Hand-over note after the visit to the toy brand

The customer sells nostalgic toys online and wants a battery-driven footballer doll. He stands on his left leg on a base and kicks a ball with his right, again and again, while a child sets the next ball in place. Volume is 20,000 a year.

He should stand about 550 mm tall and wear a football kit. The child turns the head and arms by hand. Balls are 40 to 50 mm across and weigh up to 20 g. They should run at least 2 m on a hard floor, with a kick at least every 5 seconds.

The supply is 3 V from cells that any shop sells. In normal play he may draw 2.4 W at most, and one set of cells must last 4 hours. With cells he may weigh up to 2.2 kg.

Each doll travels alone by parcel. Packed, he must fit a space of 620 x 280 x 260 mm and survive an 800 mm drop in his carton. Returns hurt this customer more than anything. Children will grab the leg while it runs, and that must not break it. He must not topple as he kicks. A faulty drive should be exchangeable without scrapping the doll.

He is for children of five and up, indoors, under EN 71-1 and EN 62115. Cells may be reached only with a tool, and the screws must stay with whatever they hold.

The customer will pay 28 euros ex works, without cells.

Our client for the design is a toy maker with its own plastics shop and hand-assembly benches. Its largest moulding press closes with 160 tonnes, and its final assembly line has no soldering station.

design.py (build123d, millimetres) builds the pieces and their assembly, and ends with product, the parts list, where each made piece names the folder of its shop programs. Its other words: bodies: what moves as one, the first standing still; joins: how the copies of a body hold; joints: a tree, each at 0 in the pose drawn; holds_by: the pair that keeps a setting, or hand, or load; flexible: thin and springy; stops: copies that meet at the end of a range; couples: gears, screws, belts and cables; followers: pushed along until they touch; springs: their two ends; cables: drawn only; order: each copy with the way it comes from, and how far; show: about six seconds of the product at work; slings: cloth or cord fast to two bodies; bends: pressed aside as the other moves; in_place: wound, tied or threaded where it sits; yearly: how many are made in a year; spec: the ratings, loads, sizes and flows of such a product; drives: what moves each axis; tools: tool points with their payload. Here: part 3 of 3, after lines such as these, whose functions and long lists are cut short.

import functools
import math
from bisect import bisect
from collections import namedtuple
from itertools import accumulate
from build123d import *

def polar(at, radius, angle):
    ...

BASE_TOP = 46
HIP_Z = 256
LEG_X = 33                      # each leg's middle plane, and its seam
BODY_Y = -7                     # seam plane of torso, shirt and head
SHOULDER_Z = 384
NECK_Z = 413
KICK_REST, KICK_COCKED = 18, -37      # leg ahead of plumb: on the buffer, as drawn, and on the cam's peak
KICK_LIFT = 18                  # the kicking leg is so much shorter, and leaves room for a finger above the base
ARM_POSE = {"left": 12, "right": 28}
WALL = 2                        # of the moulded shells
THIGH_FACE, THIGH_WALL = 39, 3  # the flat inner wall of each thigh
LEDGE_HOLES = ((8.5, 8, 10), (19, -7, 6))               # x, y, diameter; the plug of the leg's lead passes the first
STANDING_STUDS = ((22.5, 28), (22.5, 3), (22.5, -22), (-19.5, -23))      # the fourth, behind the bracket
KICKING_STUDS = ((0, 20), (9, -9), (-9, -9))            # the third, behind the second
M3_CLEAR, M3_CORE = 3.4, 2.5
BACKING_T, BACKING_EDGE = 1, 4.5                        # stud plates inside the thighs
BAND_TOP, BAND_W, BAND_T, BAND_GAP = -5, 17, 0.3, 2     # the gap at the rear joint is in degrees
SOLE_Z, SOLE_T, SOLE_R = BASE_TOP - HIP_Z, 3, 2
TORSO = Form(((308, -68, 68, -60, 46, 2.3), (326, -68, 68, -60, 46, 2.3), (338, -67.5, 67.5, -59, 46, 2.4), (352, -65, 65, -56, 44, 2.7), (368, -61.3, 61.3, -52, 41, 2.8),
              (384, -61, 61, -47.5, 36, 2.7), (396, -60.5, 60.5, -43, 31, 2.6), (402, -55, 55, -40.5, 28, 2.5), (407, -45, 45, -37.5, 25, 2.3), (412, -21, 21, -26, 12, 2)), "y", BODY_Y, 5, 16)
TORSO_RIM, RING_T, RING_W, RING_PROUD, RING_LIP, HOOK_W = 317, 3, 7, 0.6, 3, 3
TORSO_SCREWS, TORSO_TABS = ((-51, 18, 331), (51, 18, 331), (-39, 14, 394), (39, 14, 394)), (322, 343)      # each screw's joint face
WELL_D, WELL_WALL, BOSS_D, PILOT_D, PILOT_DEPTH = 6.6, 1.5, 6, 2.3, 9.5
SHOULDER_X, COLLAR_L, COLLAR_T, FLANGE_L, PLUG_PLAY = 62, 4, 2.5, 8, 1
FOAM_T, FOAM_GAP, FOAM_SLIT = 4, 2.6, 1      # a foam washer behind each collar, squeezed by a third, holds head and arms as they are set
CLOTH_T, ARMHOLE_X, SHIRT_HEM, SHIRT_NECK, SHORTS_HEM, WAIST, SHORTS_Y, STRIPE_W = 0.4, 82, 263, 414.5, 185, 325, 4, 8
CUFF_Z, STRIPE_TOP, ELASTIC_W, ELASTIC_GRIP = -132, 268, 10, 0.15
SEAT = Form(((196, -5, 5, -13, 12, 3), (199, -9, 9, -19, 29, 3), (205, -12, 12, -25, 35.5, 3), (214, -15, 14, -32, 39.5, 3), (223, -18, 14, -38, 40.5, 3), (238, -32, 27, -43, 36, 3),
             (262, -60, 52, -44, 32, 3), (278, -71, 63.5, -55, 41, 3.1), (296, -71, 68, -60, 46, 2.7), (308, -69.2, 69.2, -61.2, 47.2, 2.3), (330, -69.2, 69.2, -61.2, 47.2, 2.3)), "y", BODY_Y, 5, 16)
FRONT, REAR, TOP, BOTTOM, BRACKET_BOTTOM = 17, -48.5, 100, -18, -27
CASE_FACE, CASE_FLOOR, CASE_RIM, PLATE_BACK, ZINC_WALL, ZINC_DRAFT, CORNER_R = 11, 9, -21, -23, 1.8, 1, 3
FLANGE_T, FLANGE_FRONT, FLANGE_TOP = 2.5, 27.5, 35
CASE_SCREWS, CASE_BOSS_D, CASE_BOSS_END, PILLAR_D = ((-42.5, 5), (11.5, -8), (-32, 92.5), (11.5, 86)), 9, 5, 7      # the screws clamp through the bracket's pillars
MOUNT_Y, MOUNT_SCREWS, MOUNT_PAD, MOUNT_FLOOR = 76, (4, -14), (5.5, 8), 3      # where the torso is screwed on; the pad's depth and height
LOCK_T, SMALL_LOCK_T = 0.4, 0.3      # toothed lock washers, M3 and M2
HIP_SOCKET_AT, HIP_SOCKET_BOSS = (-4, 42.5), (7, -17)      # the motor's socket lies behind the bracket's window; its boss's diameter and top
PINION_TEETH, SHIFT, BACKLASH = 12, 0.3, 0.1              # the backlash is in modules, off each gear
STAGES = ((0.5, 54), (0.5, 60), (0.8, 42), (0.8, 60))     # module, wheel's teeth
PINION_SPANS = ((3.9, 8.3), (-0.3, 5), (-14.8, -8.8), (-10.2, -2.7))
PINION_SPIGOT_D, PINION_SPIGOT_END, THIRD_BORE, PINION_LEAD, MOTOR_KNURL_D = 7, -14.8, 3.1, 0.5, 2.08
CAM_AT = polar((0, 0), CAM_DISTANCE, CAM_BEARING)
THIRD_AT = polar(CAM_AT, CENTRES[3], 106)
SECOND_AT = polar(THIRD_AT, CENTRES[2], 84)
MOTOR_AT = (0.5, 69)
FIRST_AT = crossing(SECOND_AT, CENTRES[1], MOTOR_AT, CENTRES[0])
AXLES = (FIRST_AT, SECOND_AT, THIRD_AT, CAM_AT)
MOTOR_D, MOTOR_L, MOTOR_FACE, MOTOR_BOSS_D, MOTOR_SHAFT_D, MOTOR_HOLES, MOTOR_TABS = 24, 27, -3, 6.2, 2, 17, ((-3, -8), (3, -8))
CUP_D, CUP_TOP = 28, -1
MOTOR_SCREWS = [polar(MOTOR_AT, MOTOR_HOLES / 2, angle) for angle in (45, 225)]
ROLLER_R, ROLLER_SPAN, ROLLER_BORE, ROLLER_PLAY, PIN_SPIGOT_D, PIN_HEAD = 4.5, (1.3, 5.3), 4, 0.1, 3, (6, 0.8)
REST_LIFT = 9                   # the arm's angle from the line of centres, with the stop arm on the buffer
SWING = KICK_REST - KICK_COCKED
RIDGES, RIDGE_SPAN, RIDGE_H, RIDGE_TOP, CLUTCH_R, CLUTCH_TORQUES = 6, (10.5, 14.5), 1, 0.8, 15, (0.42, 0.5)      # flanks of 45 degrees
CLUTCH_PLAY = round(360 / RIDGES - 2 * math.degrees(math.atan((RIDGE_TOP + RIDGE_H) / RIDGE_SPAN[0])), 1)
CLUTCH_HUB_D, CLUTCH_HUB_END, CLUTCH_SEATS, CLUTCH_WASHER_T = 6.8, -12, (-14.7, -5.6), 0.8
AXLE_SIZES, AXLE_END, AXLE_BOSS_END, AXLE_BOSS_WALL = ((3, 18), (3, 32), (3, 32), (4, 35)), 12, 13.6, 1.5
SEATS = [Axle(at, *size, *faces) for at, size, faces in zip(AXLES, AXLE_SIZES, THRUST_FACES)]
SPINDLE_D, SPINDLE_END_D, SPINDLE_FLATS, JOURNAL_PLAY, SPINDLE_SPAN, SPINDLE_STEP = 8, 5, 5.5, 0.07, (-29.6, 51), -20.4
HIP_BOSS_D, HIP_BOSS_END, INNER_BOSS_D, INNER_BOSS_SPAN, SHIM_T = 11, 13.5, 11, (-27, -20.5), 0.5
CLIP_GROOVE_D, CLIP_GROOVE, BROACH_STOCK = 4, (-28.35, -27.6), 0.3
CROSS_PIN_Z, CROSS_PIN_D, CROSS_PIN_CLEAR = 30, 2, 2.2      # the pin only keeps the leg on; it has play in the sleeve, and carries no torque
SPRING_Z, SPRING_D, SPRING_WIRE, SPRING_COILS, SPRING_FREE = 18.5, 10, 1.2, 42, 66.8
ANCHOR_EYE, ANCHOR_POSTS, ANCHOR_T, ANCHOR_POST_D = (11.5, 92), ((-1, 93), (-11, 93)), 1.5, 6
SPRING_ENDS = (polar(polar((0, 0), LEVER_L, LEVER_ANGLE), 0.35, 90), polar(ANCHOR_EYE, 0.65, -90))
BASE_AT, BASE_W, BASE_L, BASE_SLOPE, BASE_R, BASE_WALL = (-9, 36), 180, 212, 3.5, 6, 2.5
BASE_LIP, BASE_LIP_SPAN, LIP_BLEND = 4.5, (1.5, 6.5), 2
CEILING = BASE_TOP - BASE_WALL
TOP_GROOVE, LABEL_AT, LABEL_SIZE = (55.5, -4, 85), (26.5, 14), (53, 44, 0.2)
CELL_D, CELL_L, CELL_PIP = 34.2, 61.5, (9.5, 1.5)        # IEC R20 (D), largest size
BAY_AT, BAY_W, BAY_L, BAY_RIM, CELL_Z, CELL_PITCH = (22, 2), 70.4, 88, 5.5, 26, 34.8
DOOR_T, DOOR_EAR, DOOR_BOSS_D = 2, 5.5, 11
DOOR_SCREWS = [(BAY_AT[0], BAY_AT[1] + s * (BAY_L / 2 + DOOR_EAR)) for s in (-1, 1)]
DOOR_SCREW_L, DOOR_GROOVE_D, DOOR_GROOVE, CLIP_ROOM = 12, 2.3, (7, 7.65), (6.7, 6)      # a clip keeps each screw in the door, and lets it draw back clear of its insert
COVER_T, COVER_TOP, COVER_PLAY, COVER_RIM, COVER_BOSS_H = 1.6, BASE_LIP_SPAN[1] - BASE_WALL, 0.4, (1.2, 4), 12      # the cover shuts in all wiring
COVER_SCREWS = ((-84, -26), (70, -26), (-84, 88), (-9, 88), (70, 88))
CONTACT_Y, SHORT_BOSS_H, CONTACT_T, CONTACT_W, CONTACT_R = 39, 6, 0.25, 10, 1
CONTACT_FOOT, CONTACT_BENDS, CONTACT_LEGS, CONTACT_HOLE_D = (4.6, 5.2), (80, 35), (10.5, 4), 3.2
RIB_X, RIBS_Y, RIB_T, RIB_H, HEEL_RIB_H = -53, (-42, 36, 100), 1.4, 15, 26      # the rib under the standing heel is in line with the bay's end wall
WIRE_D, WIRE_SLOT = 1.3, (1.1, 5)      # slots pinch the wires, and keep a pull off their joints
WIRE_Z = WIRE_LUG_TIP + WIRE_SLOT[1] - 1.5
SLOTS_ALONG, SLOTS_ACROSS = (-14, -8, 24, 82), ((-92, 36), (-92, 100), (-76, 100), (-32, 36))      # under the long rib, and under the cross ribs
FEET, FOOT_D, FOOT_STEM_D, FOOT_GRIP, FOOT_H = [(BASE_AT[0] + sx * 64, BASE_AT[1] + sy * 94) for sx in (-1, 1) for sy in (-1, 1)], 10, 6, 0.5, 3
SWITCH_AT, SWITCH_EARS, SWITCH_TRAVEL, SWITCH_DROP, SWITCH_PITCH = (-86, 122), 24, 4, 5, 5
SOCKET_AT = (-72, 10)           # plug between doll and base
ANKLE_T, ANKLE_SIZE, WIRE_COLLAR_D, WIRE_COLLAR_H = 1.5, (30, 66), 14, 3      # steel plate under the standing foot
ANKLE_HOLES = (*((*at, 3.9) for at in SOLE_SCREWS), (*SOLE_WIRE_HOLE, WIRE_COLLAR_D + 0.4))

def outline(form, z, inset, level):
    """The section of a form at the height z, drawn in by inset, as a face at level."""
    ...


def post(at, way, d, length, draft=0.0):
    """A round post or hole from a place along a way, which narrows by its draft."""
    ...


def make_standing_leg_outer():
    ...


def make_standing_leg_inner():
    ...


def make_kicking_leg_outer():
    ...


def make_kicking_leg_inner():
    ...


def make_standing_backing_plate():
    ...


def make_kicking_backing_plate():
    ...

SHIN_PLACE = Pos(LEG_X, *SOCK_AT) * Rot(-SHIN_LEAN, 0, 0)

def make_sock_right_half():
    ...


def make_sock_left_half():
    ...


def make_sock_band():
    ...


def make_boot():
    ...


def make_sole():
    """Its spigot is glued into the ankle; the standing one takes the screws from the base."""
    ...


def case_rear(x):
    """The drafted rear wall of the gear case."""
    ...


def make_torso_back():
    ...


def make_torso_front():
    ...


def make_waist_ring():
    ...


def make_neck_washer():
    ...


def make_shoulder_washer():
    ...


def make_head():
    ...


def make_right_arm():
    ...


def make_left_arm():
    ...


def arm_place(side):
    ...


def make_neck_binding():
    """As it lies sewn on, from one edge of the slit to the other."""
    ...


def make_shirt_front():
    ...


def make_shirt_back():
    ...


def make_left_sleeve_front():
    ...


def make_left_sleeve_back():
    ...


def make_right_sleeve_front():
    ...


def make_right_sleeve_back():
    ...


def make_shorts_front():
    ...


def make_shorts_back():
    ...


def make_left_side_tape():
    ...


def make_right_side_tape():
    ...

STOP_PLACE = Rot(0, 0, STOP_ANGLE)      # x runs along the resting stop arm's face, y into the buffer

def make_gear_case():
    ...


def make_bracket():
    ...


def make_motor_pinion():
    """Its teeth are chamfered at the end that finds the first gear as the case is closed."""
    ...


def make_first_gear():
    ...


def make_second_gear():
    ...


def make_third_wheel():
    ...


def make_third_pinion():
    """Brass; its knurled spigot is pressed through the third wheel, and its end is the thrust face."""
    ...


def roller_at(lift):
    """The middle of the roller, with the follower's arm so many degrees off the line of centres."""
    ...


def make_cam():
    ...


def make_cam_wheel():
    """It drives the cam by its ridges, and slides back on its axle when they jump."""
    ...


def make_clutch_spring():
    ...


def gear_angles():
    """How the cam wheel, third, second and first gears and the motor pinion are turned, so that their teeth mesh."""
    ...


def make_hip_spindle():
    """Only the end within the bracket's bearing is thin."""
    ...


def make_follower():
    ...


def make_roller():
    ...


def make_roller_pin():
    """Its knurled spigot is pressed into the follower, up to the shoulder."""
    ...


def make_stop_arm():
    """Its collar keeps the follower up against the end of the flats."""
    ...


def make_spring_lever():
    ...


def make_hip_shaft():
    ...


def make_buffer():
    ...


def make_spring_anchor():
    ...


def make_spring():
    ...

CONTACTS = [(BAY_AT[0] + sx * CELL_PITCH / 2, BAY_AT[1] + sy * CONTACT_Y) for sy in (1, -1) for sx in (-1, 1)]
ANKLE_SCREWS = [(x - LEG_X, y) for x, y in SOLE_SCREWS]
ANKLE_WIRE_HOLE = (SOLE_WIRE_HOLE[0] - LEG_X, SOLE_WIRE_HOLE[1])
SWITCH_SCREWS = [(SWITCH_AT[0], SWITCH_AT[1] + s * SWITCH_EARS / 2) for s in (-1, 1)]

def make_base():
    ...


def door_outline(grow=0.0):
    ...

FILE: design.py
def cover_wells(grow=0.0):
    """The holes that the cover's screws go down."""
    return [post((*at, CEILING - COVER_BOSS_H - WALL + grow), (0, 0, -1), WELL_D + 2 * grow, BASE_TOP, -0.6) for at in COVER_SCREWS]


def make_base_cover():
    """It lies on the step inside the base's lip, round the battery door and the feet."""
    seat, (rim_t, rim_h), joint = BASE_SLOPE + BASE_LIP - WALL - COVER_PLAY, COVER_RIM, CEILING - COVER_BOSS_H
    with BuildPart() as cover:
        with BuildSketch(Plane.XY.offset(COVER_TOP - COVER_T)):
            with Locations(BASE_AT):
                RectangleRounded(BASE_W + 2 * seat, BASE_L + 2 * seat, BASE_R)
            with Locations(BAY_AT):
                add(door_outline(COVER_PLAY), mode=Mode.SUBTRACT)
            with Locations(*FEET):
                Circle(FOOT_D / 2 + COVER_PLAY, mode=Mode.SUBTRACT)
        extrude(amount=COVER_T, taper=2)
        with BuildSketch(Plane.XY.offset(COVER_TOP)):      # a rim stiffens it, and leads it in
            with Locations(BASE_AT):
                RectangleRounded(BASE_W + 1, BASE_L + 1, BASE_R + 1)
                RectangleRounded(BASE_W + 1 - 2 * rim_t, BASE_L + 1 - 2 * rim_t, BASE_R + 1 - rim_t, mode=Mode.SUBTRACT)
        extrude(amount=rim_h, taper=2)
        add([post((*at, joint), (0, 0, -1), WELL_D + 2 * WELL_WALL, joint - COVER_TOP, -0.6) for at in COVER_SCREWS])
        add(cover_wells(), mode=Mode.SUBTRACT)
        with Locations(*COVER_SCREWS):
            Hole(M3_CLEAR / 2)
    return cover.part


def make_battery_door():
    with BuildPart() as door:
        with BuildSketch():
            add(door_outline())
        extrude(amount=DOOR_T, taper=2)
        with BuildSketch(Plane.XY.offset(DOOR_T)):      # ribs that hold the cells up and locate the door
            with GridLocations(0, 40, 1, 2):
                Rectangle(BAY_W - 0.2, RIB_T)
        extrude(amount=CELL_Z - CELL_D / 2 - BAY_RIM, taper=1.5)
        with Locations(*[(x - BAY_AT[0], y - BAY_AT[1]) for x, y in DOOR_SCREWS]):
            Hole(M3_CLEAR / 2)
    return door.part


def contact_strip(leaves):
    """A foot along the bay's end wall, with a sprung leaf for each cell."""
    with BuildPart() as contact:
        with BuildSketch():
            with Locations((0, -CONTACT_FOOT[0])):
                Rectangle(leaves[-1] - leaves[0] + CONTACT_W, sum(CONTACT_FOOT), align=(Align.CENTER, Align.MIN))
            with Locations(*[(x, 0) for x in leaves]):
                Circle(CONTACT_HOLE_D / 2, mode=Mode.SUBTRACT)
        extrude(amount=CONTACT_T)
        with BuildSketch(*[Plane.YZ.offset(x) for x in leaves]):
            with BuildLine():
                path = Line((CONTACT_FOOT[1] - 1, CONTACT_T / 2), (CONTACT_FOOT[1], CONTACT_T / 2))
                for angle, length in zip(CONTACT_BENDS, CONTACT_LEGS):
                    path = JernArc(path @ 1, path % 1, CONTACT_R + CONTACT_T / 2, angle)
                    path = Line(path @ 1, path @ 1 + (path % 1) * length)
            trace(line_width=CONTACT_T)
        extrude(amount=CONTACT_W / 2, both=True)
    return contact.part


def make_plus_contact():
    return contact_strip((0,))


def make_minus_contact():
    """As it sits it is like the plus contact; free, it stands further in."""
    return contact_strip((0,))


def make_bridge_contact():
    return contact_strip((-CELL_PITCH / 2, CELL_PITCH / 2))


def ankle_outline():
    with BuildSketch() as plate:
        with Locations((0, -1)):
            RectangleRounded(*ANKLE_SIZE, 4)
    return plate.face()


def make_ankle_plate():
    with BuildPart() as plate:
        extrude(ankle_outline(), amount=ANKLE_T)
        for x, y, d in ANKLE_HOLES:
            with Locations((x, y)):
                Hole(d / 2)
    return plate.part


def make_label():
    """Its print says to switch off just after a kick, and to let him kick once more if he stops wound."""
    with BuildPart() as label:
        with BuildSketch():
            RectangleRounded(*LABEL_SIZE[:2], 1)
        extrude(amount=LABEL_SIZE[2])
    return label.part


# ---------------------------------------------------------------- bought parts
def pan_screw(d, length, head_d, head_h, point=0.4):
    with BuildPart() as screw:
        with BuildSketch(Plane.XZ):
            with BuildLine():
                Polyline((0, head_h), (0, -length), (d / 2 - min(point, 0.4 * d), -length), (d / 2, point - length), (d / 2, 0), (head_d / 2, 0), (head_d / 2, 0.42 * head_h))
                RadiusArc((head_d / 2, 0.42 * head_h), (0.28 * head_d, head_h), -0.7 * head_h)
                Line((0.28 * head_d, head_h), (0, head_h))
            make_face()
        revolve(axis=Axis.Z)
        with BuildSketch(Plane.XY.offset(head_h)):
            Rectangle(0.5 * head_d, 0.12 * head_d)
            Rectangle(0.12 * head_d, 0.5 * head_d)
        extrude(amount=-0.55 * head_h, mode=Mode.SUBTRACT)
    return screw.part


def tube(outside, bore, length, start=0.0):
    with BuildPart() as sleeve:
        with BuildSketch(Plane.XY.offset(start)):
            Circle(outside / 2)
            Circle(bore / 2, mode=Mode.SUBTRACT)
        extrude(amount=length)
    return sleeve.part


def pin(d, length, ends=(0, -1), lead=0.3):
    with BuildPart() as rod:
        Cylinder(d / 2, length, align=(Align.CENTER, Align.CENTER, Align.MIN))
        chamfer([rod.edges().filter_by(GeomType.CIRCLE).sort_by(Axis.Z)[k] for k in ends], lead)
    return rod.part


def make_door_screw():
    """Its shank has a groove behind the thread."""
    with BuildPart() as screw:
        add(pan_screw(3, DOOR_SCREW_L, 5.6, 2.4))
        add(tube(4, DOOR_GROOVE_D, DOOR_GROOVE[1] - DOOR_GROOVE[0], -DOOR_GROOVE[1]), mode=Mode.SUBTRACT)
    return screw.part


def make_nut():
    with BuildPart() as nut:
        with BuildSketch():
            RegularPolygon(5.5 / 2, 6, major_radius=False)
        extrude(amount=2.4)
        Hole(3 / 2)
    return nut.part


def e_clip(groove, outside, thickness):
    with BuildPart() as clip:
        add(tube(outside, groove, thickness))
        with BuildSketch():
            Polygon((0, -0.42 * groove), (outside / 2 + 0.5, -0.55 * groove), (outside / 2 + 0.5, 0.55 * groove), (0, 0.42 * groove), align=None)
        extrude(amount=thickness, mode=Mode.SUBTRACT)
    return clip.part


def make_motor():
    """Its face is at z = 0, its two solder tabs at the back."""
    with BuildPart() as motor:
        Cylinder(MOTOR_D / 2, MOTOR_L, align=(Align.CENTER, Align.CENTER, Align.MAX))
        fillet(motor.edges().filter_by(GeomType.CIRCLE), 0.8)
        add([post((0, 0, 0), (0, 0, 1), MOTOR_BOSS_D - 0.05, 1.7), post((0, 0, -MOTOR_L), (0, 0, -1), 8, 2)])
        with Locations(*[(x, y, -MOTOR_L) for x, y in MOTOR_TABS]):
            Box(0.4, 2, 4.5, align=(Align.CENTER, Align.CENTER, Align.MAX))
        add([post((0, 0, 2), (0, 0, -1), MOTOR_SHAFT_D + 0.08, MOTOR_L + 3), *(post((*polar((0, 0), MOTOR_HOLES / 2, angle), 0), (0, 0, -1), 2, 3.5) for angle in (45, 225))], mode=Mode.SUBTRACT)
    return motor.part


def make_motor_shaft():
    """Its end is knurled, for the pinion."""
    with BuildPart() as shaft:
        add(post((0, 0, 1 - MOTOR_L - 1.9), (0, 0, 1), MOTOR_SHAFT_D, MOTOR_L + 0.9 + PINION_SPANS[0][1] - MOTOR_FACE))
        add(post((0, 0, PINION_SPANS[0][0] - MOTOR_FACE), (0, 0, 1), MOTOR_KNURL_D, 4))
    return shaft.part


def disc_part(d, thick, pitch, legs):
    """A capacitor or fuse: a disc on two legs that point down."""
    with BuildPart() as disc:
        Cylinder(d / 2, thick, rotation=(90, 0, 0))
        fillet(disc.edges().filter_by(GeomType.CIRCLE), 0.4 * thick)
        add([post((s * pitch / 2, 0, 0), (0, 0, -1), 0.6, legs) for s in (-1, 1)])
    return disc.part


def make_cell():
    with BuildPart() as cell:
        Cylinder(CELL_D / 2, CELL_L - CELL_PIP[1], align=(Align.CENTER, Align.CENTER, Align.MIN))
        fillet(cell.edges().filter_by(GeomType.CIRCLE), 1)
        Cylinder(CELL_PIP[0] / 2, CELL_L, align=(Align.CENTER, Align.CENTER, Align.MIN))
    return cell.part


def make_switch():
    """A changeover slide switch with two ears and three tabs; z = 0 is the face of the ears that lies on the bosses."""
    with BuildPart() as switch:
        Box(7.6, 17, 7.5, align=(Align.CENTER, Align.CENTER, Align.MAX))
        with BuildSketch():
            SlotCenterToCenter(SWITCH_EARS, 6, rotation=90)
            with GridLocations(0, SWITCH_EARS, 1, 2):
                Circle(2.4 / 2, mode=Mode.SUBTRACT)
        extrude(amount=-0.6)
        Box(5.1, 5 + SWITCH_TRAVEL, 8, mode=Mode.SUBTRACT)
        with Locations(*[(0, k * SWITCH_PITCH, -7.5) for k in (-1, 0, 1)]):
            Box(2, 0.4, 4, align=(Align.CENTER, Align.CENTER, Align.MAX))
    return switch.part


def make_switch_knob():
    with BuildPart() as knob:
        with BuildSketch(Plane.XY.offset(-4)):
            RectangleRounded(5, 5, 0.5)
        extrude(amount=4 + SWITCH_DROP + BASE_WALL + 7)
        fillet(knob.edges().group_by(Axis.Z)[-1], 0.4)
    return knob.part


def make_socket():
    """Two poles, keyed, with an ear; the plug enters from +y."""
    with BuildPart() as socket:
        with BuildSketch():
            SlotCenterToCenter(6, 7)
            Circle(3.2 / 2, mode=Mode.SUBTRACT)
        extrude(amount=-1)
        with Locations((-9, 0, -3)):
            Box(9, 12, 6)
        with Locations((-9, 3, -3), (-7.6, 3, -2.4)):
            Box(4.6, 6, 3.2, mode=Mode.SUBTRACT)
    return socket.part


def make_plug():
    with BuildPart() as body:
        with Locations((-9, 3, -3), (-7.6, 3, -2.4)):
            Box(4.6, 6, 3.2)
        with Locations((-9, 9, -3)):
            Box(8, 6, 5)
    return body.part


def make_waist_elastic():
    """As it lies stretched round the waist ring and the torso above it."""
    with BuildPart() as elastic:
        extrude(outline(SEAT, WAIST, CLOTH_T, 0), amount=ELASTIC_W, dir=(0, 0, 1))
        extrude(outline(TORSO, WAIST, ELASTIC_GRIP, 0), amount=ELASTIC_W, dir=(0, 0, 1), mode=Mode.SUBTRACT)
        extrude(outline(TORSO, WAIST, ELASTIC_GRIP - RING_PROUD, 0), amount=RING_T, dir=(0, 0, 1), mode=Mode.SUBTRACT)
    return elastic.part


def make_foot():
    with BuildPart() as foot:
        Cylinder(FOOT_D / 2, FOOT_H, align=(Align.CENTER, Align.CENTER, Align.MIN))
        fillet(foot.edges().group_by(Axis.Z)[0], 1)
        add(post((0, 0, FOOT_H), (0, 0, 1), FOOT_STEM_D + FOOT_GRIP, 6))
        chamfer(foot.edges().group_by(Axis.Z)[-1], 0.8)
    return foot.part


if __name__ == "__main__":
    hip = Pos(0, 0, HIP_Z)
    gearbox = hip * Plane.YZ.location
    kick = hip * Rot(KICK_REST, 0, 0)
    crank = gearbox * Rot(0, 0, KICK_REST)
    legs = (hip * Pos(-2 * LEG_X, 0, 0), kick * Pos(0, 0, KICK_LIFT))      # each places what is drawn for a right shin
    socks = [leg * SHIN_PLACE for leg in legs]
    boots = [leg * Pos(LEG_X, 0, SOLE_Z) for leg in legs]
    over = Rot(180, 0, 0)
    from_behind = Rot(90, 0, 0)
    cam, third, second, first, motor = (gearbox * Pos(*at) * Rot(0, 0, angle) for at, angle in zip((*AXLES[::-1], MOTOR_AT), gear_angles()))
    can = gearbox * Pos(*MOTOR_AT, MOTOR_FACE)
    switch = Pos(*SWITCH_AT, CEILING - SWITCH_DROP)
    socket = Pos(*SOCKET_AT, CEILING - SHORT_BOSS_H)
    hip_socket = gearbox * Pos(*HIP_SOCKET_AT, PLATE_BACK) * Rot(0, 0, -90)
    contact_z = CEILING - SHORT_BOSS_H
    stud_z, foam_depth = THIGH_FACE + THIGH_WALL + BACKING_T, COLLAR_L + (FOAM_GAP + FOAM_T) / 2
    stud_seats = [*(gearbox * Pos(*at, FLANGE_T - THIGH_FACE) * Rot(0, 0, 30) for at in STANDING_STUDS), *(crank * Pos(*at, THIGH_FACE - FLANGE_T) * over for at in KICKING_STUDS)]
    case_seats = [gearbox * Pos(*at, PLATE_BACK) * over for at in CASE_SCREWS]
    anchor_seats = [gearbox * Pos(*at, SPRING_Z + ANCHOR_T / 2) for at in ANCHOR_POSTS]

    mount_seats = [Pos(x, case_rear(x) - MOUNT_FLOOR, HIP_Z + MOUNT_Y) * from_behind for x in MOUNT_SCREWS]
    locked = Pos(0, 0, LOCK_T)
    spring_foot, spring_top = ((gearbox * Pos(*end, SPRING_Z)).position for end in SPRING_ENDS)

    sock_right, sock_left, band, boot, sole = make_sock_right_half(), make_sock_left_half(), make_sock_band(), make_boot(), make_sole()
    cell, foot, nut, shoulder_washer = make_cell(), make_foot(), make_nut(), make_shoulder_washer()
    door_screw, door_clip, socket_body, plug_body = make_door_screw(), e_clip(DOOR_GROOVE_D, 6, 0.6), make_socket(), make_plug()
    axle_places = [gearbox * Pos(*seat.at, AXLE_END - seat.length) for seat in SEATS]
    short_axle, axle, cam_axle = (pin(d, length, lead=d / 10) for d, length in (AXLE_SIZES[0], *AXLE_SIZES[2:]))
    stud, insert, lock, small_lock = pin(3, 12, (-1,)), tube(4, 3, 6, -6), tube(6, 3.2, LOCK_T), tube(4.5, 2.2, SMALL_LOCK_T)
    case_screw, short_screw, motor_screw = pan_screw(3, 35, 5.6, 2.4), pan_screw(3, 8, 5.6, 2.4), pan_screw(2, 5, 4, 1.6, 0.25)
    torso_screw, contact_screw = pan_screw(2.9, 9.5, 5.5, 2.4, 2.3), pan_screw(2.9, 6.5, 5.5, 2.4, 2.3)
    ankle_screw, switch_screw = pan_screw(3.5, 16, 6.6, 2.9, 2.8), pan_screw(2.2, 5.5, 4.2, 1.8, 1.8)

    assembly = Compound(children=[
        Location() * make_base(),  # Base-1
        Pos(*BAY_AT, BAY_RIM - DOOR_T) * make_battery_door(),  # Battery door-1
        *[Pos(*at, BAY_RIM + CLIP_ROOM[1]) * over * insert for at in DOOR_SCREWS],  # Door insert
        *[Pos(*at, BAY_RIM - DOOR_T) * over * door_screw for at in DOOR_SCREWS],  # Door screw
        *[Pos(*at, BAY_RIM - DOOR_T + DOOR_GROOVE[0] + 0.025) * door_clip for at in DOOR_SCREWS],  # Door clip
        Location() * make_base_cover(),  # Base cover-1
        *[Pos(*at, CEILING - COVER_BOSS_H - WALL) * over * torso_screw for at in COVER_SCREWS],  # Cover screw
        Pos(*CONTACTS[0], contact_z) * over * make_minus_contact(),  # Minus contact-1
        Pos(*CONTACTS[1], contact_z) * over * make_plus_contact(),  # Plus contact-1
        Pos(BAY_AT[0], CONTACTS[2][1], contact_z) * Rot(0, 180, 0) * make_bridge_contact(),  # Bridge contact-1
        *[Pos(*at, contact_z - CONTACT_T) * over * contact_screw for at in CONTACTS],  # Contact screw
        socket * Pos(0, 0, -1) * over * contact_screw,  # Contact screw
        *[Pos(x, BAY_AT[1] - s * CELL_L / 2, CELL_Z) * Rot(-90 * s, 0, 0) * cell for (x, _), s in zip(CONTACTS, (-1, 1))],  # Cell
        switch * make_switch(),  # Switch-1
        switch * Pos(0, -SWITCH_TRAVEL / 2, 0) * make_switch_knob(),  # Switch knob-1
        *[Pos(*at, CEILING - SWITCH_DROP - 0.6) * over * switch_screw for at in SWITCH_SCREWS],  # Switch screw
        switch * Pos(9, -SWITCH_PITCH / 2 - 0.5, -10) * Rot(0, 90, 0) * Rot(0, 0, 90) * disc_part(6.9, 3, SWITCH_PITCH, 10),  # Fuse-1
        *[seat * socket_body for seat in (socket, hip_socket)],  # Socket
        *[seat * plug_body for seat in (socket, hip_socket)],  # Plug
        *[Pos(*at, 0) * foot for at in FEET],  # Foot
        Pos(*LABEL_AT, BASE_TOP) * make_label(),  # Label-1
        Pos(-LEG_X, 0, CEILING - ANKLE_T) * make_ankle_plate(),  # Ankle plate-1
        *[Pos(*at, CEILING - ANKLE_T) * over * ankle_screw for at in ANKLE_SCREWS],  # Ankle screw
        hip * make_standing_leg_outer(),  # Standing leg outer-1
        hip * make_standing_leg_inner(),  # Standing leg inner-1
        kick * make_kicking_leg_outer(),  # Kicking leg outer-1
        kick * make_kicking_leg_inner(),  # Kicking leg inner-1
        *[place * sock_right for place in socks],  # Sock right half
        *[place * sock_left for place in socks],  # Sock left half
        *[place * Pos(0, 0, BAND_TOP - BAND_W) * Rot(0, 0, BAND_GAP / 2 - 90) * band for place in socks],  # Sock band
        *[place * boot for place in boots],  # Boot
        *[place * sole for place in boots],  # Sole
        gearbox * Pos(0, 0, -stud_z) * make_standing_backing_plate(),  # Standing backing plate-1
        crank * Pos(0, 0, stud_z - BACKING_T) * make_kicking_backing_plate(),  # Kicking backing plate-1
        *[gearbox * Pos(*at, -stud_z) * stud for at in STANDING_STUDS],  # Stud
        *[crank * Pos(*at, stud_z) * over * stud for at in KICKING_STUDS],  # Stud
        *[seat * lock for seat in stud_seats + case_seats + anchor_seats + mount_seats],  # Lock washer
        *[seat * locked * nut for seat in stud_seats],  # Nut
        gearbox * make_gear_case(),  # Gear case-1
        gearbox * make_bracket(),  # Bracket-1
        *[seat * locked * case_screw for seat in case_seats[1:]],  # Case screw
        case_seats[0] * locked * pan_screw(3, 40, 5.6, 2.4),  # Long case screw-1
        can * make_motor(),  # Motor-1
        motor * Pos(0, 0, MOTOR_FACE) * make_motor_shaft(),  # Motor shaft-1
        *[gearbox * Pos(*at, CUP_TOP) * small_lock for at in MOTOR_SCREWS],  # Motor lock washer
        *[gearbox * Pos(*at, CUP_TOP + SMALL_LOCK_T) * motor_screw for at in MOTOR_SCREWS],  # Motor screw
        can * Pos(0, -2, -MOTOR_L - 3.6) * Rot(-90, 0, 0) * disc_part(6.4, 2.4, 5, 6.5),  # Capacitor-1
        motor * make_motor_pinion(),  # Motor pinion-1
        first * make_first_gear(),  # First gear-1
        second * make_second_gear(),  # Second gear-1
        third * make_third_wheel(),  # Third wheel-1
        third * make_third_pinion(),  # Third pinion-1
        cam * make_cam(),  # Cam-1
        cam * make_cam_wheel(),  # Cam wheel-1
        cam * Pos(0, 0, CLUTCH_SEATS[0]) * make_clutch_spring(),  # Clutch spring-1
        gearbox * Pos(*CAM_AT, SEATS[3].low) * tube(9, 4.3, CLUTCH_WASHER_T),  # Clutch washer-1
        axle_places[0] * short_axle,  # Short axle-1
        *[seat * axle for seat in axle_places[1:3]],  # Axle
        axle_places[3] * cam_axle,  # Cam axle-1
        crank * make_hip_spindle(),  # Hip spindle-1
        gearbox * make_follower(),  # Follower-1
        gearbox * Pos(*roller_at(REST_LIFT)) * make_roller(),  # Roller-1
        gearbox * Pos(*roller_at(REST_LIFT)) * make_roller_pin(),  # Roller pin-1
        gearbox * make_stop_arm(),  # Stop arm-1
        gearbox * STOP_PLACE * make_buffer(),  # Buffer-1
        gearbox * Pos(0, 0, HIP_BOSS_END) * tube(HIP_BOSS_D, SPINDLE_D + 0.1, SHIM_T),  # Outer thrust washer-1
        gearbox * Pos(0, 0, INNER_BOSS_SPAN[0] - SHIM_T) * tube(10, SPINDLE_END_D + 0.1, SHIM_T),  # Inner thrust washer-1
        gearbox * Pos(0, 0, CLIP_GROOVE[0] + 0.025) * Rot(0, 0, -90) * e_clip(CLIP_GROOVE_D, 9, 0.7),  # Clip-1
        crank * make_spring_lever(),  # Spring lever-1
        crank * make_hip_shaft(),  # Hip shaft-1
        crank * Pos(-5, 0, CROSS_PIN_Z) * Rot(0, 90, 0) * pin(CROSS_PIN_D, 10),  # Cross pin-1
        gearbox * Pos(0, 0, SPRING_Z - ANCHOR_T / 2) * make_spring_anchor(),  # Spring anchor-1
        *[seat * locked * short_screw for seat in anchor_seats],  # Short screw
        Plane(spring_foot, x_dir=(1, 0, 0), z_dir=spring_top - spring_foot).location * make_spring(),  # Spring-1
        Location() * make_torso_back(),  # Torso back-1
        Location() * make_torso_front(),  # Torso front-1
        *[seat * locked * short_screw for seat in mount_seats],  # Short screw
        hip_socket * Pos(0, 0, -1) * over * short_screw,  # Short screw
        *[Pos(x, y - WALL, z) * from_behind * torso_screw for x, y, z in TORSO_SCREWS],  # Torso screw
        Pos(0, 0, TORSO_RIM - RING_T) * make_waist_ring(),  # Waist ring-1
        Location() * make_head(),  # Head-1
        arm_place("left") * make_left_arm(),  # Left arm-1
        arm_place("right") * make_right_arm(),  # Right arm-1
        Pos(0, BODY_Y, NECK_Z - foam_depth) * make_neck_washer(),  # Neck washer-1
        *[Pos(s * (SHOULDER_X - foam_depth), BODY_Y, SHOULDER_Z) * Rot(0, s * 90, 0) * shoulder_washer for s in (-1, 1)],  # Shoulder washer
        Location() * make_shirt_front(),  # Shirt front-1
        Location() * make_shirt_back(),  # Shirt back-1
        Location() * make_neck_binding(),  # Neck binding-1
        arm_place("left") * make_left_sleeve_front(),  # Left sleeve front-1
        arm_place("left") * make_left_sleeve_back(),  # Left sleeve back-1
        arm_place("right") * make_right_sleeve_front(),  # Right sleeve front-1
        arm_place("right") * make_right_sleeve_back(),  # Right sleeve back-1
        Location() * make_shorts_front(),  # Shorts front-1
        Location() * make_shorts_back(),  # Shorts back-1
        Pos(0, 0, TORSO_RIM - RING_T) * make_waist_elastic(),  # Waist elastic-1
        Location() * make_left_side_tape(),  # Left side tape-1
        Location() * make_right_side_tape(),  # Right side tape-1
    ])


def made(material, finish, *names, **more):
    return {name: {"folder": name.lower().replace(" ", "_"), "material": material, "finish": finish, **more} for name in names}


def copies(name, *numbers):
    return [f"{name}-{n}" for n in numbers]


def place(at, x):
    """A place in the gearbox, in the doll's frame."""
    return [x, at[0], HIP_Z + at[1]]


def put(names, way, travel):
    return {"put": [names] if isinstance(names, str) else names, "from": way, "travel": travel}


def with_locks(names, first, way, travel):
    """Nuts or screws, each after its lock washer."""
    return [put(copies("Lock washer", *range(first, first + len(names))), way, travel), put(names, way, travel)]


def leg_steps(leg, n, studs, turn):
    """One leg is closed round its stud plate, and gets its sock, band, boot and sole. The kicking one is then bolted to the hip shaft."""
    out, down = [1 if n == 2 else -1, 0, 0], [0, math.sin(math.radians(turn)), -math.cos(math.radians(turn))]
    return {"group": f"{leg} leg", "steps": [
        {"put": [f"{leg} leg inner-1"]},
        {"group": f"{leg} studs", "steps": [{"put": [f"{leg} backing plate-1"]}, put(copies("Stud", *studs), out, 12)]},
        put(f"@{leg} studs", out, 20), put(f"{leg} leg outer-1", out, 40),
        put(f"Sock right half-{n}", RIGHT, 35), put(f"Sock left half-{n}", LEFT, 35), {"put": [f"Sock band-{n}"], "in_place": "wound"},
        put(f"Boot-{n}", down, 60), put(f"Sole-{n}", down, 30),
        *([put("Hip shaft-1", LEFT, 45), *with_locks(copies("Nut", *studs), studs[0], LEFT, 12)] if n == 2 else [])]}


RIGHT, LEFT, AHEAD, BEHIND, UP, DOWN = [1, 0, 0], [-1, 0, 0], [0, 1, 0], [0, -1, 0], [0, 0, 1], [0, 0, -1]
FLESH, RED_CLOTH, GREEN = "#e8a07c plastic", "#b0101e fabric", "#1f7a46 plastic"
MOTOR = "brushed can motor 3 V, 24 x 27, 6000 rpm at 2 mNm, 0.8 A, stall 7 mNm, knurled shaft"
SWITCH = "changeover slide switch with detent, 3 A"
CONNECTOR = "keyed 2-pole plug and socket, 3 A"
RATIO = math.prod(count / PINION_TEETH for _, count in STAGES)
wire = lambda colour, *points: {"d": WIRE_D, "finish": f"{colour} plastic", "through": [["frame", *point] for point in points]}
TAB_X, TAB_Z = MOTOR_FACE - MOTOR_L - 2, HIP_Z + MOTOR_AT[1] + MOTOR_TABS[0][1]
HIP_SOCKET_X, HIP_SOCKET_Y, HIP_SOCKET_Z = PLATE_BACK - 3, HIP_SOCKET_AT[0], HIP_Z + HIP_SOCKET_AT[1] + 9
SWITCH_TAB_Z, SOCKET_X, SOCKET_Z = CEILING - SWITCH_DROP - 10, SOCKET_AT[0] - 9, CEILING - SHORT_BOSS_H - 3


def through_slot(at, way):
    return [([at[0] + s * way[0], at[1] + s * way[1], WIRE_Z], way) for s in (-2, 2)]


def motor_lead(tab, shift):
    """From a tab of the motor round to the back of its socket."""
    y, z = MOTOR_AT[0] + MOTOR_TABS[tab][0], HIP_SOCKET_Z + 1.5 * shift
    return [([TAB_X, y, TAB_Z - 1], DOWN), ([TAB_X - 1, y - 6, z], BEHIND), ([HIP_SOCKET_X - 4, HIP_SOCKET_Y - 13, z], RIGHT), ([HIP_SOCKET_X, HIP_SOCKET_Y - 6, z], AHEAD)]


def down_the_leg(shift):
    """From the hole in the thigh's ledge through boot and base to the plug."""
    (x, y), slot = ANKLE_WIRE_HOLE, SLOTS_ALONG[shift > 0]
    return [([-LEDGE_HOLES[0][0] + shift, LEDGE_HOLES[0][1], 225], DOWN), ([-LEG_X + shift, 2, 170], DOWN), ([x + shift, y, 80], DOWN), ([x + shift, y + 2 * shift, 39], DOWN),
            ([x - 12, slot, WIRE_Z], LEFT), *through_slot((RIB_X, slot), LEFT), ([-64 + 1.5 * shift, 5, 30], AHEAD),
            ([SOCKET_X + 9, SOCKET_AT[1] + 21 - shift, 30], LEFT), ([SOCKET_X + 1.5 * shift, SOCKET_AT[1] + 12, SOCKET_Z], BEHIND)]


product = {
    "name": "Kicking footballer doll, battery toy",
    "yearly": 20000,
    "pieces": {
        **made("HIPS", GREEN, "Base", "Battery door", "Base cover"),
        **made("stainless spring steel 301", "nickel", "Plus contact", "Minus contact", "Bridge contact", flexible=True),
        **made("steel DC01", "zinc steel", "Ankle plate", "Standing backing plate", "Kicking backing plate", "Spring anchor"),
        **made("PVC", "#2b2d55 plastic", "Label"),
        **made("ABS", FLESH, "Standing leg outer", "Standing leg inner", "Kicking leg outer", "Kicking leg inner"),
        **made("ABS", "#f1ece4 plastic", "Sock right half", "Sock left half"),
        **made("PVC", "#3d86cc plastic", "Sock band", flexible=True),
        **made("ABS", "#101012 plastic", "Boot", "Sole"),
        **made("zinc", "zinc", "Gear case", "Bracket", "Spring lever", "Hip shaft"),
        **made("brass C360", "brass", "Motor pinion", "Third pinion", "Roller"),
        **made("acetal (POM)", "#f0ecdc plastic", "First gear", "Third wheel", "Cam"),
        **made("PA6", "#e6dcb4 plastic", "Second gear", "Cam wheel"),
        **made("cold-heading steel C10C", "steel", "Roller pin"),
        **made("free-cutting steel 11SMnPb30", "steel", "Hip spindle"),
        **made("sintered steel", "blackened steel", "Follower", "Stop arm"),
        **made("rubber NR", "black rubber", "Buffer"),
        **made("spring steel", "blackened steel", "Spring", "Clutch spring"),
        **made("ABS", "#a80f18 plastic", "Torso back", "Torso front"),
        **made("ABS", "#6f8fa3 plastic", "Waist ring"),
        **made("PVC", "#c4603f plastic", "Head"),
        **made("PVC", FLESH, "Left arm", "Right arm"),
        **made("foam", "#d8d8d0 plastic", "Neck washer", "Shoulder washer"),
        **made("fabric", RED_CLOTH, "Shirt front", "Shirt back", "Left sleeve front", "Left sleeve back", "Right sleeve front", "Right sleeve back"),
        **made("fabric", "#262c5c fabric", "Shorts front", "Shorts back"),
        **{f"{side} side tape": {"bought": "woven ribbon 8 x 0.4, cut to length", "material": "fabric", "finish": "#f1ece4 fabric", "flexible": True} for side in ("Left", "Right")},
        "Neck binding": {"bought": "knitted binding tape 4 x 0.4, cut to length", "material": "fabric", "finish": RED_CLOTH, "flexible": True},
        "Door insert": {"bought": "INSERT M3x6"},
        "Door screw": {"bought": "captive pan head screw M3 x 12, grooved for a clip", "material": "steel", "finish": "zinc steel",
                       "threads": [{"male": True, "d": 3, "pitch": 0.5, "from": [0, 0, -DOOR_GROOVE[1]], "to": [0, 0, -DOOR_SCREW_L]}]},
        "Door clip": {"bought": "DIN6799 2.3"},
        "Cover screw": {"bought": "TAPPING 2.9x9.5"},
        "Short screw": {"bought": "ISO7045 M3x8"},
        "Case screw": {"bought": "ISO7045 M3x35"},
        # The long screw's end stands out of the case, beside the spring
        "Long case screw": {"bought": "pan head screw DIN 7985 M3 x 40", "material": "steel", "finish": "zinc steel", "threads": [{"male": True, "d": 3, "pitch": 0.5, "from": [0, 0, 0], "to": [0, 0, -40]}]},
        "Waist elastic": {"bought": "woven elastic tape 10 x 0.8, sewn to a loop", "material": "rubber", "finish": "#f1ece4 fabric", "flexible": True},
        "Motor screw": {"bought": "ISO7045 M2x5"},
        "Contact screw": {"bought": "TAPPING 2.9x6.5"},
        "Torso screw": {"bought": "TAPPING 2.9x9.5"},
        "Ankle screw": {"bought": "TAPPING 3.5x16"},
        "Switch screw": {"bought": "TAPPING 2.2x5.5"},
        "Stud": {"bought": "STUD M3x12"},      # self-clinching, with the small head that may stand 3.3 from an edge; the head sinks flush, and is not drawn
        "Nut": {"bought": "ISO4032 M3"},
        "Lock washer": {"bought": "toothed lock washer DIN 6798 A 3.2", "material": "spring steel", "finish": "zinc steel"},
        "Motor lock washer": {"bought": "toothed lock washer DIN 6798 A 2.2", "material": "spring steel", "finish": "zinc steel"},
        **{name: {"bought": f"ISO2338 {seat.d}x{seat.length}"} for name, seat in (("Short axle", SEATS[0]), ("Axle", SEATS[1]), ("Cam axle", SEATS[3]))},
        "Clutch washer": {"bought": "ISO7089 M4"},
        "Clip": {"bought": "DIN6799 4"},
        "Cross pin": {"bought": "spring pin ISO 8752 2x10", "material": "spring steel", "finish": "steel"},
        "Outer thrust washer": {"bought": "shim washer 8x11x0.5", "material": "steel", "finish": "blackened steel"},
        "Inner thrust washer": {"bought": "shim washer DIN 988 5x10x0.5", "material": "steel", "finish": "blackened steel"},
        "Foot": {"bought": "push-in rubber foot 10 x 3", "material": "rubber", "finish": "black rubber"},
        "Cell": {"bought": "zinc-carbon D cell R20 1.5 V 6 Ah", "finish": "#c9a227 paint", "grams": 100},
        "Switch": {"bought": SWITCH, "finish": "zinc steel", "grams": 3},
        "Switch knob": {"bought": SWITCH, "finish": "white plastic", "grams": 0.5},
        "Fuse": {"bought": "resettable PTC fuse 0.75 A 16 V, radial", "finish": "#d9b23a plastic", "grams": 0.4},
        "Capacitor": {"bought": "ceramic suppression capacitor 100 nF 50 V", "finish": "#c47a2c plastic", "grams": 0.2},
        "Socket": {"bought": CONNECTOR, "finish": "white plastic", "grams": 1},
        "Plug": {"bought": CONNECTOR, "finish": "white plastic", "grams": 0.5},
        "Motor": {"bought": MOTOR, "finish": "zinc steel", "grams": 33,
                  "threads": [{"male": False, "d": 2, "pitch": 0.4, "from": [*at, 0], "to": [*at, -3.5]} for at in (polar((0, 0), MOTOR_HOLES / 2, angle) for angle in (45, 225))]},
        "Motor shaft": {"bought": MOTOR, "finish": "steel", "grams": 1},
    },
    "bodies": {
        "frame": ["Base-1"],
        # The clip is free to turn on the spindle, and is counted with it
        "kicking leg": ["Kicking leg outer-1", "Kicking leg inner-1", "Sock right half-2", "Sock left half-2", "Sock band-2", "Boot-2", "Sole-2", "Kicking backing plate-1",
                        *copies("Stud", 5, 6, 7), *copies("Lock washer", 5, 6, 7), *copies("Nut", 5, 6, 7), "Hip shaft-1", "Cross pin-1", "Spring lever-1", "Hip spindle-1", "Follower-1",
                        "Roller pin-1", "Stop arm-1", "Clip-1"],
        "roller": ["Roller-1"],
        "cam wheel": ["Cam wheel-1"],
        "cam": ["Cam-1"],
        "third gear": ["Third wheel-1", "Third pinion-1"],
        "second gear": ["Second gear-1"],
        "first gear": ["First gear-1"],
        "rotor": ["Motor shaft-1", "Motor pinion-1"],
        "head": ["Head-1"],
        "left arm": ["Left arm-1"],
        "right arm": ["Right arm-1"],
        "knob": ["Switch knob-1"],
    },
    "joins": [
        *[[a, b, "press"] for a, b in (
            *((name, "Gear case-1") for name in ("Short axle-1", "Axle-1", "Axle-2", "Cam axle-1")), ("Third pinion-1", "Third wheel-1"),
            ("Motor shaft-1", "Motor pinion-1"), ("Roller pin-1", "Follower-1"), ("Cross pin-1", "Hip spindle-1"), ("Buffer-1", "Bracket-1"),
            *((stud, "Standing backing plate-1") for stud in copies("Stud", 1, 2, 3, 4)), *((stud, "Kicking backing plate-1") for stud in copies("Stud", 5, 6, 7)),
            *((name, "Base-1") for name in copies("Foot", 1, 2, 3, 4) + copies("Door insert", 1, 2)))],      # the inserts are melted in, and the studs clinched
        *[[a, b, "glue"] for leg, n in (("Standing", 1), ("Kicking", 2)) for a, b in (
            (f"{leg} leg outer-1", f"{leg} leg inner-1"), (f"Sock right half-{n}", f"Sock left half-{n}"), (f"Sock right half-{n}", f"{leg} leg {'inner' if n == 1 else 'outer'}-1"),
            (f"Sock band-{n}", f"Sock right half-{n}"), (f"Sole-{n}", f"{leg} leg outer-1"), (f"Sole-{n}", f"{leg} leg inner-1"), (f"Boot-{n}", f"Sole-{n}"))],
        ["Label-1", "Base-1", "glue"], ["Capacitor-1", "Motor-1", "solder"], ["Fuse-1", "Switch-1", "solder"],
        ["Waist elastic-1", "Waist ring-1", "press"],
        *[[a, b, "sew"] for a, b in (
            ("Shirt front-1", "Shirt back-1"), ("Shorts front-1", "Shorts back-1"), ("Waist elastic-1", "Shorts back-1"), ("Waist elastic-1", "Shorts front-1"),
            ("Left side tape-1", "Shorts back-1"), ("Right side tape-1", "Shorts back-1"), ("Neck binding-1", "Shirt front-1"), ("Neck binding-1", "Shirt back-1"),
            *((f"{arm} sleeve front-1", f"{arm} sleeve back-1") for arm in ("Left", "Right")),
            *((f"{arm} sleeve {side}-1", f"Shirt {side}-1") for arm in ("Left", "Right") for side in ("front", "back")))],
    ],
    "joints": [
        {"name": "cam", "type": "hinge", "on": "frame", "moves": "cam wheel", "at": place(CAM_AT, 0), "axis": RIGHT},
        {"name": "clutch", "type": "hinge", "on": "cam wheel", "moves": "cam", "at": place(CAM_AT, 0), "axis": RIGHT, "range": [0, CLUTCH_PLAY], "holds_by": ["Cam wheel-1", "Cam-1"]},
        *[{"name": name, "type": "hinge", "on": "frame", "moves": name, "at": place(at, 0), "axis": RIGHT}
          for name, at in (("third gear", THIRD_AT), ("second gear", SECOND_AT), ("first gear", FIRST_AT), ("rotor", MOTOR_AT))],
        {"name": "hip", "type": "hinge", "on": "frame", "moves": "kicking leg", "at": place((0, 0), 0), "axis": RIGHT, "range": [-SWING, 0]},
        {"name": "roller", "type": "hinge", "on": "kicking leg", "moves": "roller", "at": place(roller_at(REST_LIFT), sum(ROLLER_SPAN) / 2), "axis": RIGHT},
        {"name": "neck", "type": "hinge", "on": "frame", "moves": "head", "at": [0, BODY_Y, NECK_Z], "axis": UP, "holds_by": ["Neck washer-1", "Head-1"]},
        # The shoulders have no stop: only the sleeves limit them, softly, at about these angles
        *[{"name": f"{side} shoulder", "type": "hinge", "on": "frame", "moves": f"{side} arm", "at": [s * SHOULDER_X, BODY_Y, SHOULDER_Z], "axis": RIGHT,
           "range": [-45 - ARM_POSE[side], 135 - ARM_POSE[side]], "holds_by": [f"Shoulder washer-{n}", f"{side.title()} arm-1"]} for side, s, n in (("left", -1, 1), ("right", 1, 2))],
        {"name": "switch", "type": "slide", "on": "frame", "moves": "knob", "at": [*SWITCH_AT, BASE_TOP], "axis": AHEAD, "range": [0, SWITCH_TRAVEL], "holds_by": ["Switch knob-1", "Switch-1"]},
    ],
    "couples": [{"follows": follows, "drive": drive, "ratio": -count / PINION_TEETH, "between": between} for (follows, drive, between), (_, count) in zip((
        ("rotor", "first gear", ["Motor pinion-1", "First gear-1"]), ("first gear", "second gear", ["First gear-1", "Second gear-1"]),
        ("second gear", "third gear", ["Second gear-1", "Third wheel-1"]), ("third gear", "cam", ["Third pinion-1", "Cam wheel-1"])), STAGES)][::-1],
    "followers": [{"joint": "hip", "between": ["Roller-1", "Cam-1"], "toward": 1}],
    # A kick that meets no ball squeezes the buffer, and swings 13 degrees past this stop for an instant
    "stops": [{"joint": "hip", "at": 0, "between": ["Stop arm-1", "Buffer-1"]},
              *[{"joint": "clutch", "at": end, "between": ["Cam-1", "Cam wheel-1"]} for end in (0, CLUTCH_PLAY)],
              *[{"joint": "switch", "at": end, "between": ["Switch knob-1", "Switch-1"]} for end in (0, SWITCH_TRAVEL)]],
    "springs": [{"copy": "Spring-1", "from": ["kicking leg", place(SPRING_ENDS[0], SPRING_Z)], "to": ["frame", place(SPRING_ENDS[1], SPRING_Z)]},
                {"copy": "Clutch spring-1", "from": ["frame", place(CAM_AT, CLUTCH_SEATS[0])], "to": ["cam wheel", place(CAM_AT, CLUTCH_SEATS[1])]}],
    # A sleeve is not fixed to its arm: only its tight cuff holds it there
    "slings": [[f"{side.title()} sleeve {half}-1", "frame", f"{side} arm"] for side in ARM_POSE for half in ("front", "back")],
    "bends": [[f"{garment} {half}-1", limb] for half in ("front", "back") for garment, limb in (
        ("Shorts", "Kicking leg inner-1"), ("Shorts", "Kicking leg outer-1"), ("Shirt", "Left arm-1"), ("Shirt", "Right arm-1"))],
    # 2 mNm at 6,000 rpm and 7 mNm at stall, through four stages of 0.88 each, give 0.47 and 1.65 N m, of which the clutch passes less.
    # Switched off, only the motor's own friction holds the cam
    "drives": [{"joint": "cam", "by": ["Motor-1", "Motor shaft-1"], "rated": CLUTCH_TORQUES[0], "peak": CLUTCH_TORQUES[1], "speed": round(6000 * 6 / RATIO), "brake": False}],
    "tools": [{"on": "Boot-2", "at": [LEG_X, 100.9, 91.5], "payload_kg": 0.02}],
    # One rail: two D cells in series, 3 V; 0.3 A on average, 0.6 A at the cam's peak, 0.9 A while the clutch jumps. No board, sensor or brake.
    # A stalled motor takes 2.4 A at 3 V, or 1.5 A from the cells, and the fuse trips at 1.3 A.
    # Plus contact - red - fuse - switch - red - socket, plug - red, up the standing leg - plug, socket - red - motor, and back the same way in blue to the minus contact.
    # The fuse stands on both legs, between the switch's middle tab and the one that is idle when it is on.
    # The lead in the leg has a plug at each end, so that gearbox, leg and base part without soldering: both sockets lie behind the switch, and are no inlet.
    # The switch is the only stop. 100 nF lies across the motor. Red on plus turns motor and cam anticlockwise, seen from the
    # kicking side; the plugs are keyed, because the snail cam jams in reverse.
    "cables": [
        wire("#c8321e", *motor_lead(1, -1)), wire("#3b6fb5", *motor_lead(0, 1)),
        wire("#c8321e", ([HIP_SOCKET_X, HIP_SOCKET_Y + 12, HIP_SOCKET_Z - 1.5], AHEAD), ([-29, FRONT, 306.5], [-0.4, 1, -0.2]), ([-33, 21, 292], [-0.2, 0, -1]), ([-26, 20, 264], [0.4, 0, -1]),
             ([-20, 20, 246], [0.4, 0, -1]), ([-13, 13, 235], [0.4, -0.6, -1]), *down_the_leg(-1)),
        wire("#3b6fb5", ([HIP_SOCKET_X, HIP_SOCKET_Y + 12, HIP_SOCKET_Z + 1.5], AHEAD), ([-25.5, FRONT, 308], [0.1, 1, -0.4]), ([-20, 21, 294], [0.4, 0, -1]), ([-12, 20, 272], [0.3, 0, -1]),
             ([-8.5, 20, 255], [0.1, 0, -1]), ([-8, 17, 239], [0, -0.4, -1]), *down_the_leg(1)),
        wire("#c8321e", ([SOCKET_X - 1.5, SOCKET_AT[1] - 6, SOCKET_Z], BEHIND), ([-88, SOCKET_AT[1] - 13, 31], LEFT), ([-93, SOCKET_AT[1], 31], AHEAD),
             *through_slot(SLOTS_ACROSS[0], AHEAD), *through_slot(SLOTS_ACROSS[1], AHEAD), ([-93, 124, 26], AHEAD), ([SWITCH_AT[0], SWITCH_AT[1] + SWITCH_PITCH + 0.2, SWITCH_TAB_Z], [1, -0.5, 0.5])),
        wire("#c8321e", ([SWITCH_AT[0] + 3, SWITCH_AT[1] - SWITCH_PITCH - 0.8, SWITCH_TAB_Z], [0.2, -1, -0.3]), *through_slot(SLOTS_ACROSS[2], BEHIND), *through_slot((RIB_X, SLOTS_ALONG[3]), RIGHT),
             ([CONTACTS[1][0], 56, 30], BEHIND), ([CONTACTS[1][0], CONTACTS[1][1] + 3.8, CEILING - SHORT_BOSS_H - 0.9], [0, -1, 0.6])),
        wire("#3b6fb5", ([SOCKET_X + 1.5, SOCKET_AT[1] - 6, SOCKET_Z], BEHIND), ([-68, SOCKET_AT[1] - 10, 22], [1, 0.5, -0.3]), *through_slot((RIB_X, SLOTS_ALONG[2]), RIGHT),
             *through_slot(SLOTS_ACROSS[3], AHEAD), ([-10, 64, 33], RIGHT), ([CONTACTS[0][0], 53, 31], BEHIND), ([CONTACTS[0][0], CONTACTS[0][1] + 3.8, CEILING - SHORT_BOSS_H - 0.9], [0, -1, 0.6])),
    ],
    "order": [
        {"put": ["Base-1"]}, put("Label-1", UP, 10), put(copies("Door insert", 1, 2) + copies("Foot", 1, 2, 3, 4), DOWN, 12),
        put(["Plus contact-1", "Minus contact-1", "Bridge contact-1"], DOWN, 45), put("Socket-1", DOWN, 45), put(copies("Contact screw", 1, 2, 3, 4, 5), DOWN, 45),
        put(["Switch-1", "Switch knob-1"], DOWN, 55), put(copies("Switch screw", 1, 2), DOWN, 45), put("Fuse-1", DOWN, 40),
        {"group": "gearbox", "steps": [
            {"put": ["Gear case-1"]}, put(["Short axle-1", *copies("Axle", 1, 2), "Cam axle-1"], LEFT, 40), put("Hip spindle-1", LEFT, 80),
            {"group": "follower", "steps": [{"put": ["Follower-1"]}, put("Roller-1", LEFT, 15), put("Roller pin-1", LEFT, 15)]}, put("@follower", LEFT, 45),
            put("First gear-1", LEFT, 40), put("Second gear-1", LEFT, 40), put("Cam-1", LEFT, 40), put("Cam wheel-1", LEFT, 40),
            {"group": "third", "steps": [{"put": ["Third pinion-1"]}, put("Third wheel-1", LEFT, 10)]}, put("@third", LEFT, 40),
            put("Stop arm-1", LEFT, 30), put("Clutch spring-1", LEFT, 25), put("Clutch washer-1", LEFT, 15),
            {"group": "bracket", "steps": [{"put": ["Bracket-1"]}, put(["Motor-1", "Motor shaft-1"], LEFT, 50), put(copies("Motor lock washer", 1, 2), RIGHT, 10),
                                           put(copies("Motor screw", 1, 2), RIGHT, 10), put("Motor pinion-1", RIGHT, 10), put("Capacitor-1", LEFT, 12),
                                           put("Socket-2", LEFT, 20), put("Short screw-5", LEFT, 25), put("Buffer-1", RIGHT, 15)]},
            put("@bracket", LEFT, 50),
            *with_locks([*copies("Case screw", 1, 2, 3), "Long case screw-1"], 8, LEFT, 55), put("Inner thrust washer-1", LEFT, 20),
            {"put": ["Clip-1"], "path": [[0, 0, 8], [-20, 0, 0]]},
            put("Outer thrust washer-1", RIGHT, 45), put("Spring lever-1", RIGHT, 45), put("Spring anchor-1", RIGHT, 10), *with_locks(copies("Short screw", 1, 2), 12, RIGHT, 12)]},
        # The lead is laid in the standing leg's open half, with one plug through the ledge; the other follows through sole, base and ankle plate
        leg_steps("Standing", 1, (1, 2, 3, 4), 0), put("@Standing leg", UP, 20), put("Ankle plate-1", DOWN, 45), put(copies("Ankle screw", 1, 2, 3), DOWN, 60),
        put("Plug-1", AHEAD, 7), put("Base cover-1", DOWN, 35), put(copies("Cover screw", 1, 2, 3, 4, 5), DOWN, 45),
        put("@gearbox", RIGHT, 70), *with_locks(copies("Nut", 1, 2, 3, 4), 1, RIGHT, 8), put("Plug-2", AHEAD, 7),
        leg_steps("Kicking", 2, (5, 6, 7), KICK_REST), put("@Kicking leg", RIGHT, 60),
        put("Cross pin-1", [0, math.cos(math.radians(KICK_REST)), math.sin(math.radians(KICK_REST))], 15), put("Spring-1", AHEAD, 20),
        put("Waist ring-1", UP, 55), put("Torso back-1", BEHIND, 90), *with_locks(copies("Short screw", 3, 4), 14, BEHIND, 25),
        *[step for name, washer in (("Head", "Neck washer-1"), ("Left arm", "Shoulder washer-1"), ("Right arm", "Shoulder washer-2"))
          for step in ({"group": name, "steps": [{"put": [f"{name}-1"]}, {"put": [washer], "in_place": "opened"}]}, put(f"@{name}", AHEAD, 130))],
        put("Torso front-1", AHEAD, 110), put(copies("Torso screw", 1, 2, 3, 4), BEHIND, 85),
        # The clothes are really sewn first, elastic and all, and then pulled on, the shorts before the foot is screwed down.
        {"put": ["Waist elastic-1"], "in_place": "tied"}, put("Shorts back-1", BEHIND, 80), put("Shorts front-1", AHEAD, 80), put("Left side tape-1", LEFT, 4), put("Right side tape-1", RIGHT, 4),
        *[put(f"{side.title()} sleeve {half}-1", [0, s * math.cos(math.radians(angle)), s * math.sin(math.radians(angle))], 60) for side, angle in ARM_POSE.items() for half, s in (("back", -1), ("front", 1))],
        put("Shirt back-1", BEHIND, 80), put("Shirt front-1", AHEAD, 120), {"put": ["Neck binding-1"], "in_place": "wound"},
        {"group": "door", "steps": [{"put": ["Battery door-1"]}, put(copies("Door screw", 1, 2), DOWN, 15), put(copies("Door clip", 1, 2), LEFT, 8)]},
        put(copies("Cell", 1, 2), DOWN, 50), put("@door", DOWN, 20),
    ],
    "show": [{"move": {"switch": SWITCH_TRAVEL, "neck": 30, "left shoulder": 6, "right shoulder": -6}, "seconds": 0.8},
             {"move": {"cam": 720}, "seconds": 7.9, "steady": True},
             {"move": {"switch": 0, "neck": 0, "left shoulder": 0, "right shoulder": 0}, "seconds": 0.8}],
    "spec": {"grams": 1700, "size": [None, None, 550], "volts": 3, "watts": 2.4, "run_hours": 4, "use": "toy",
             "loads": [{"joint": "hip", "newton_metres": 3.4}]},      # the blow on the buffer
}
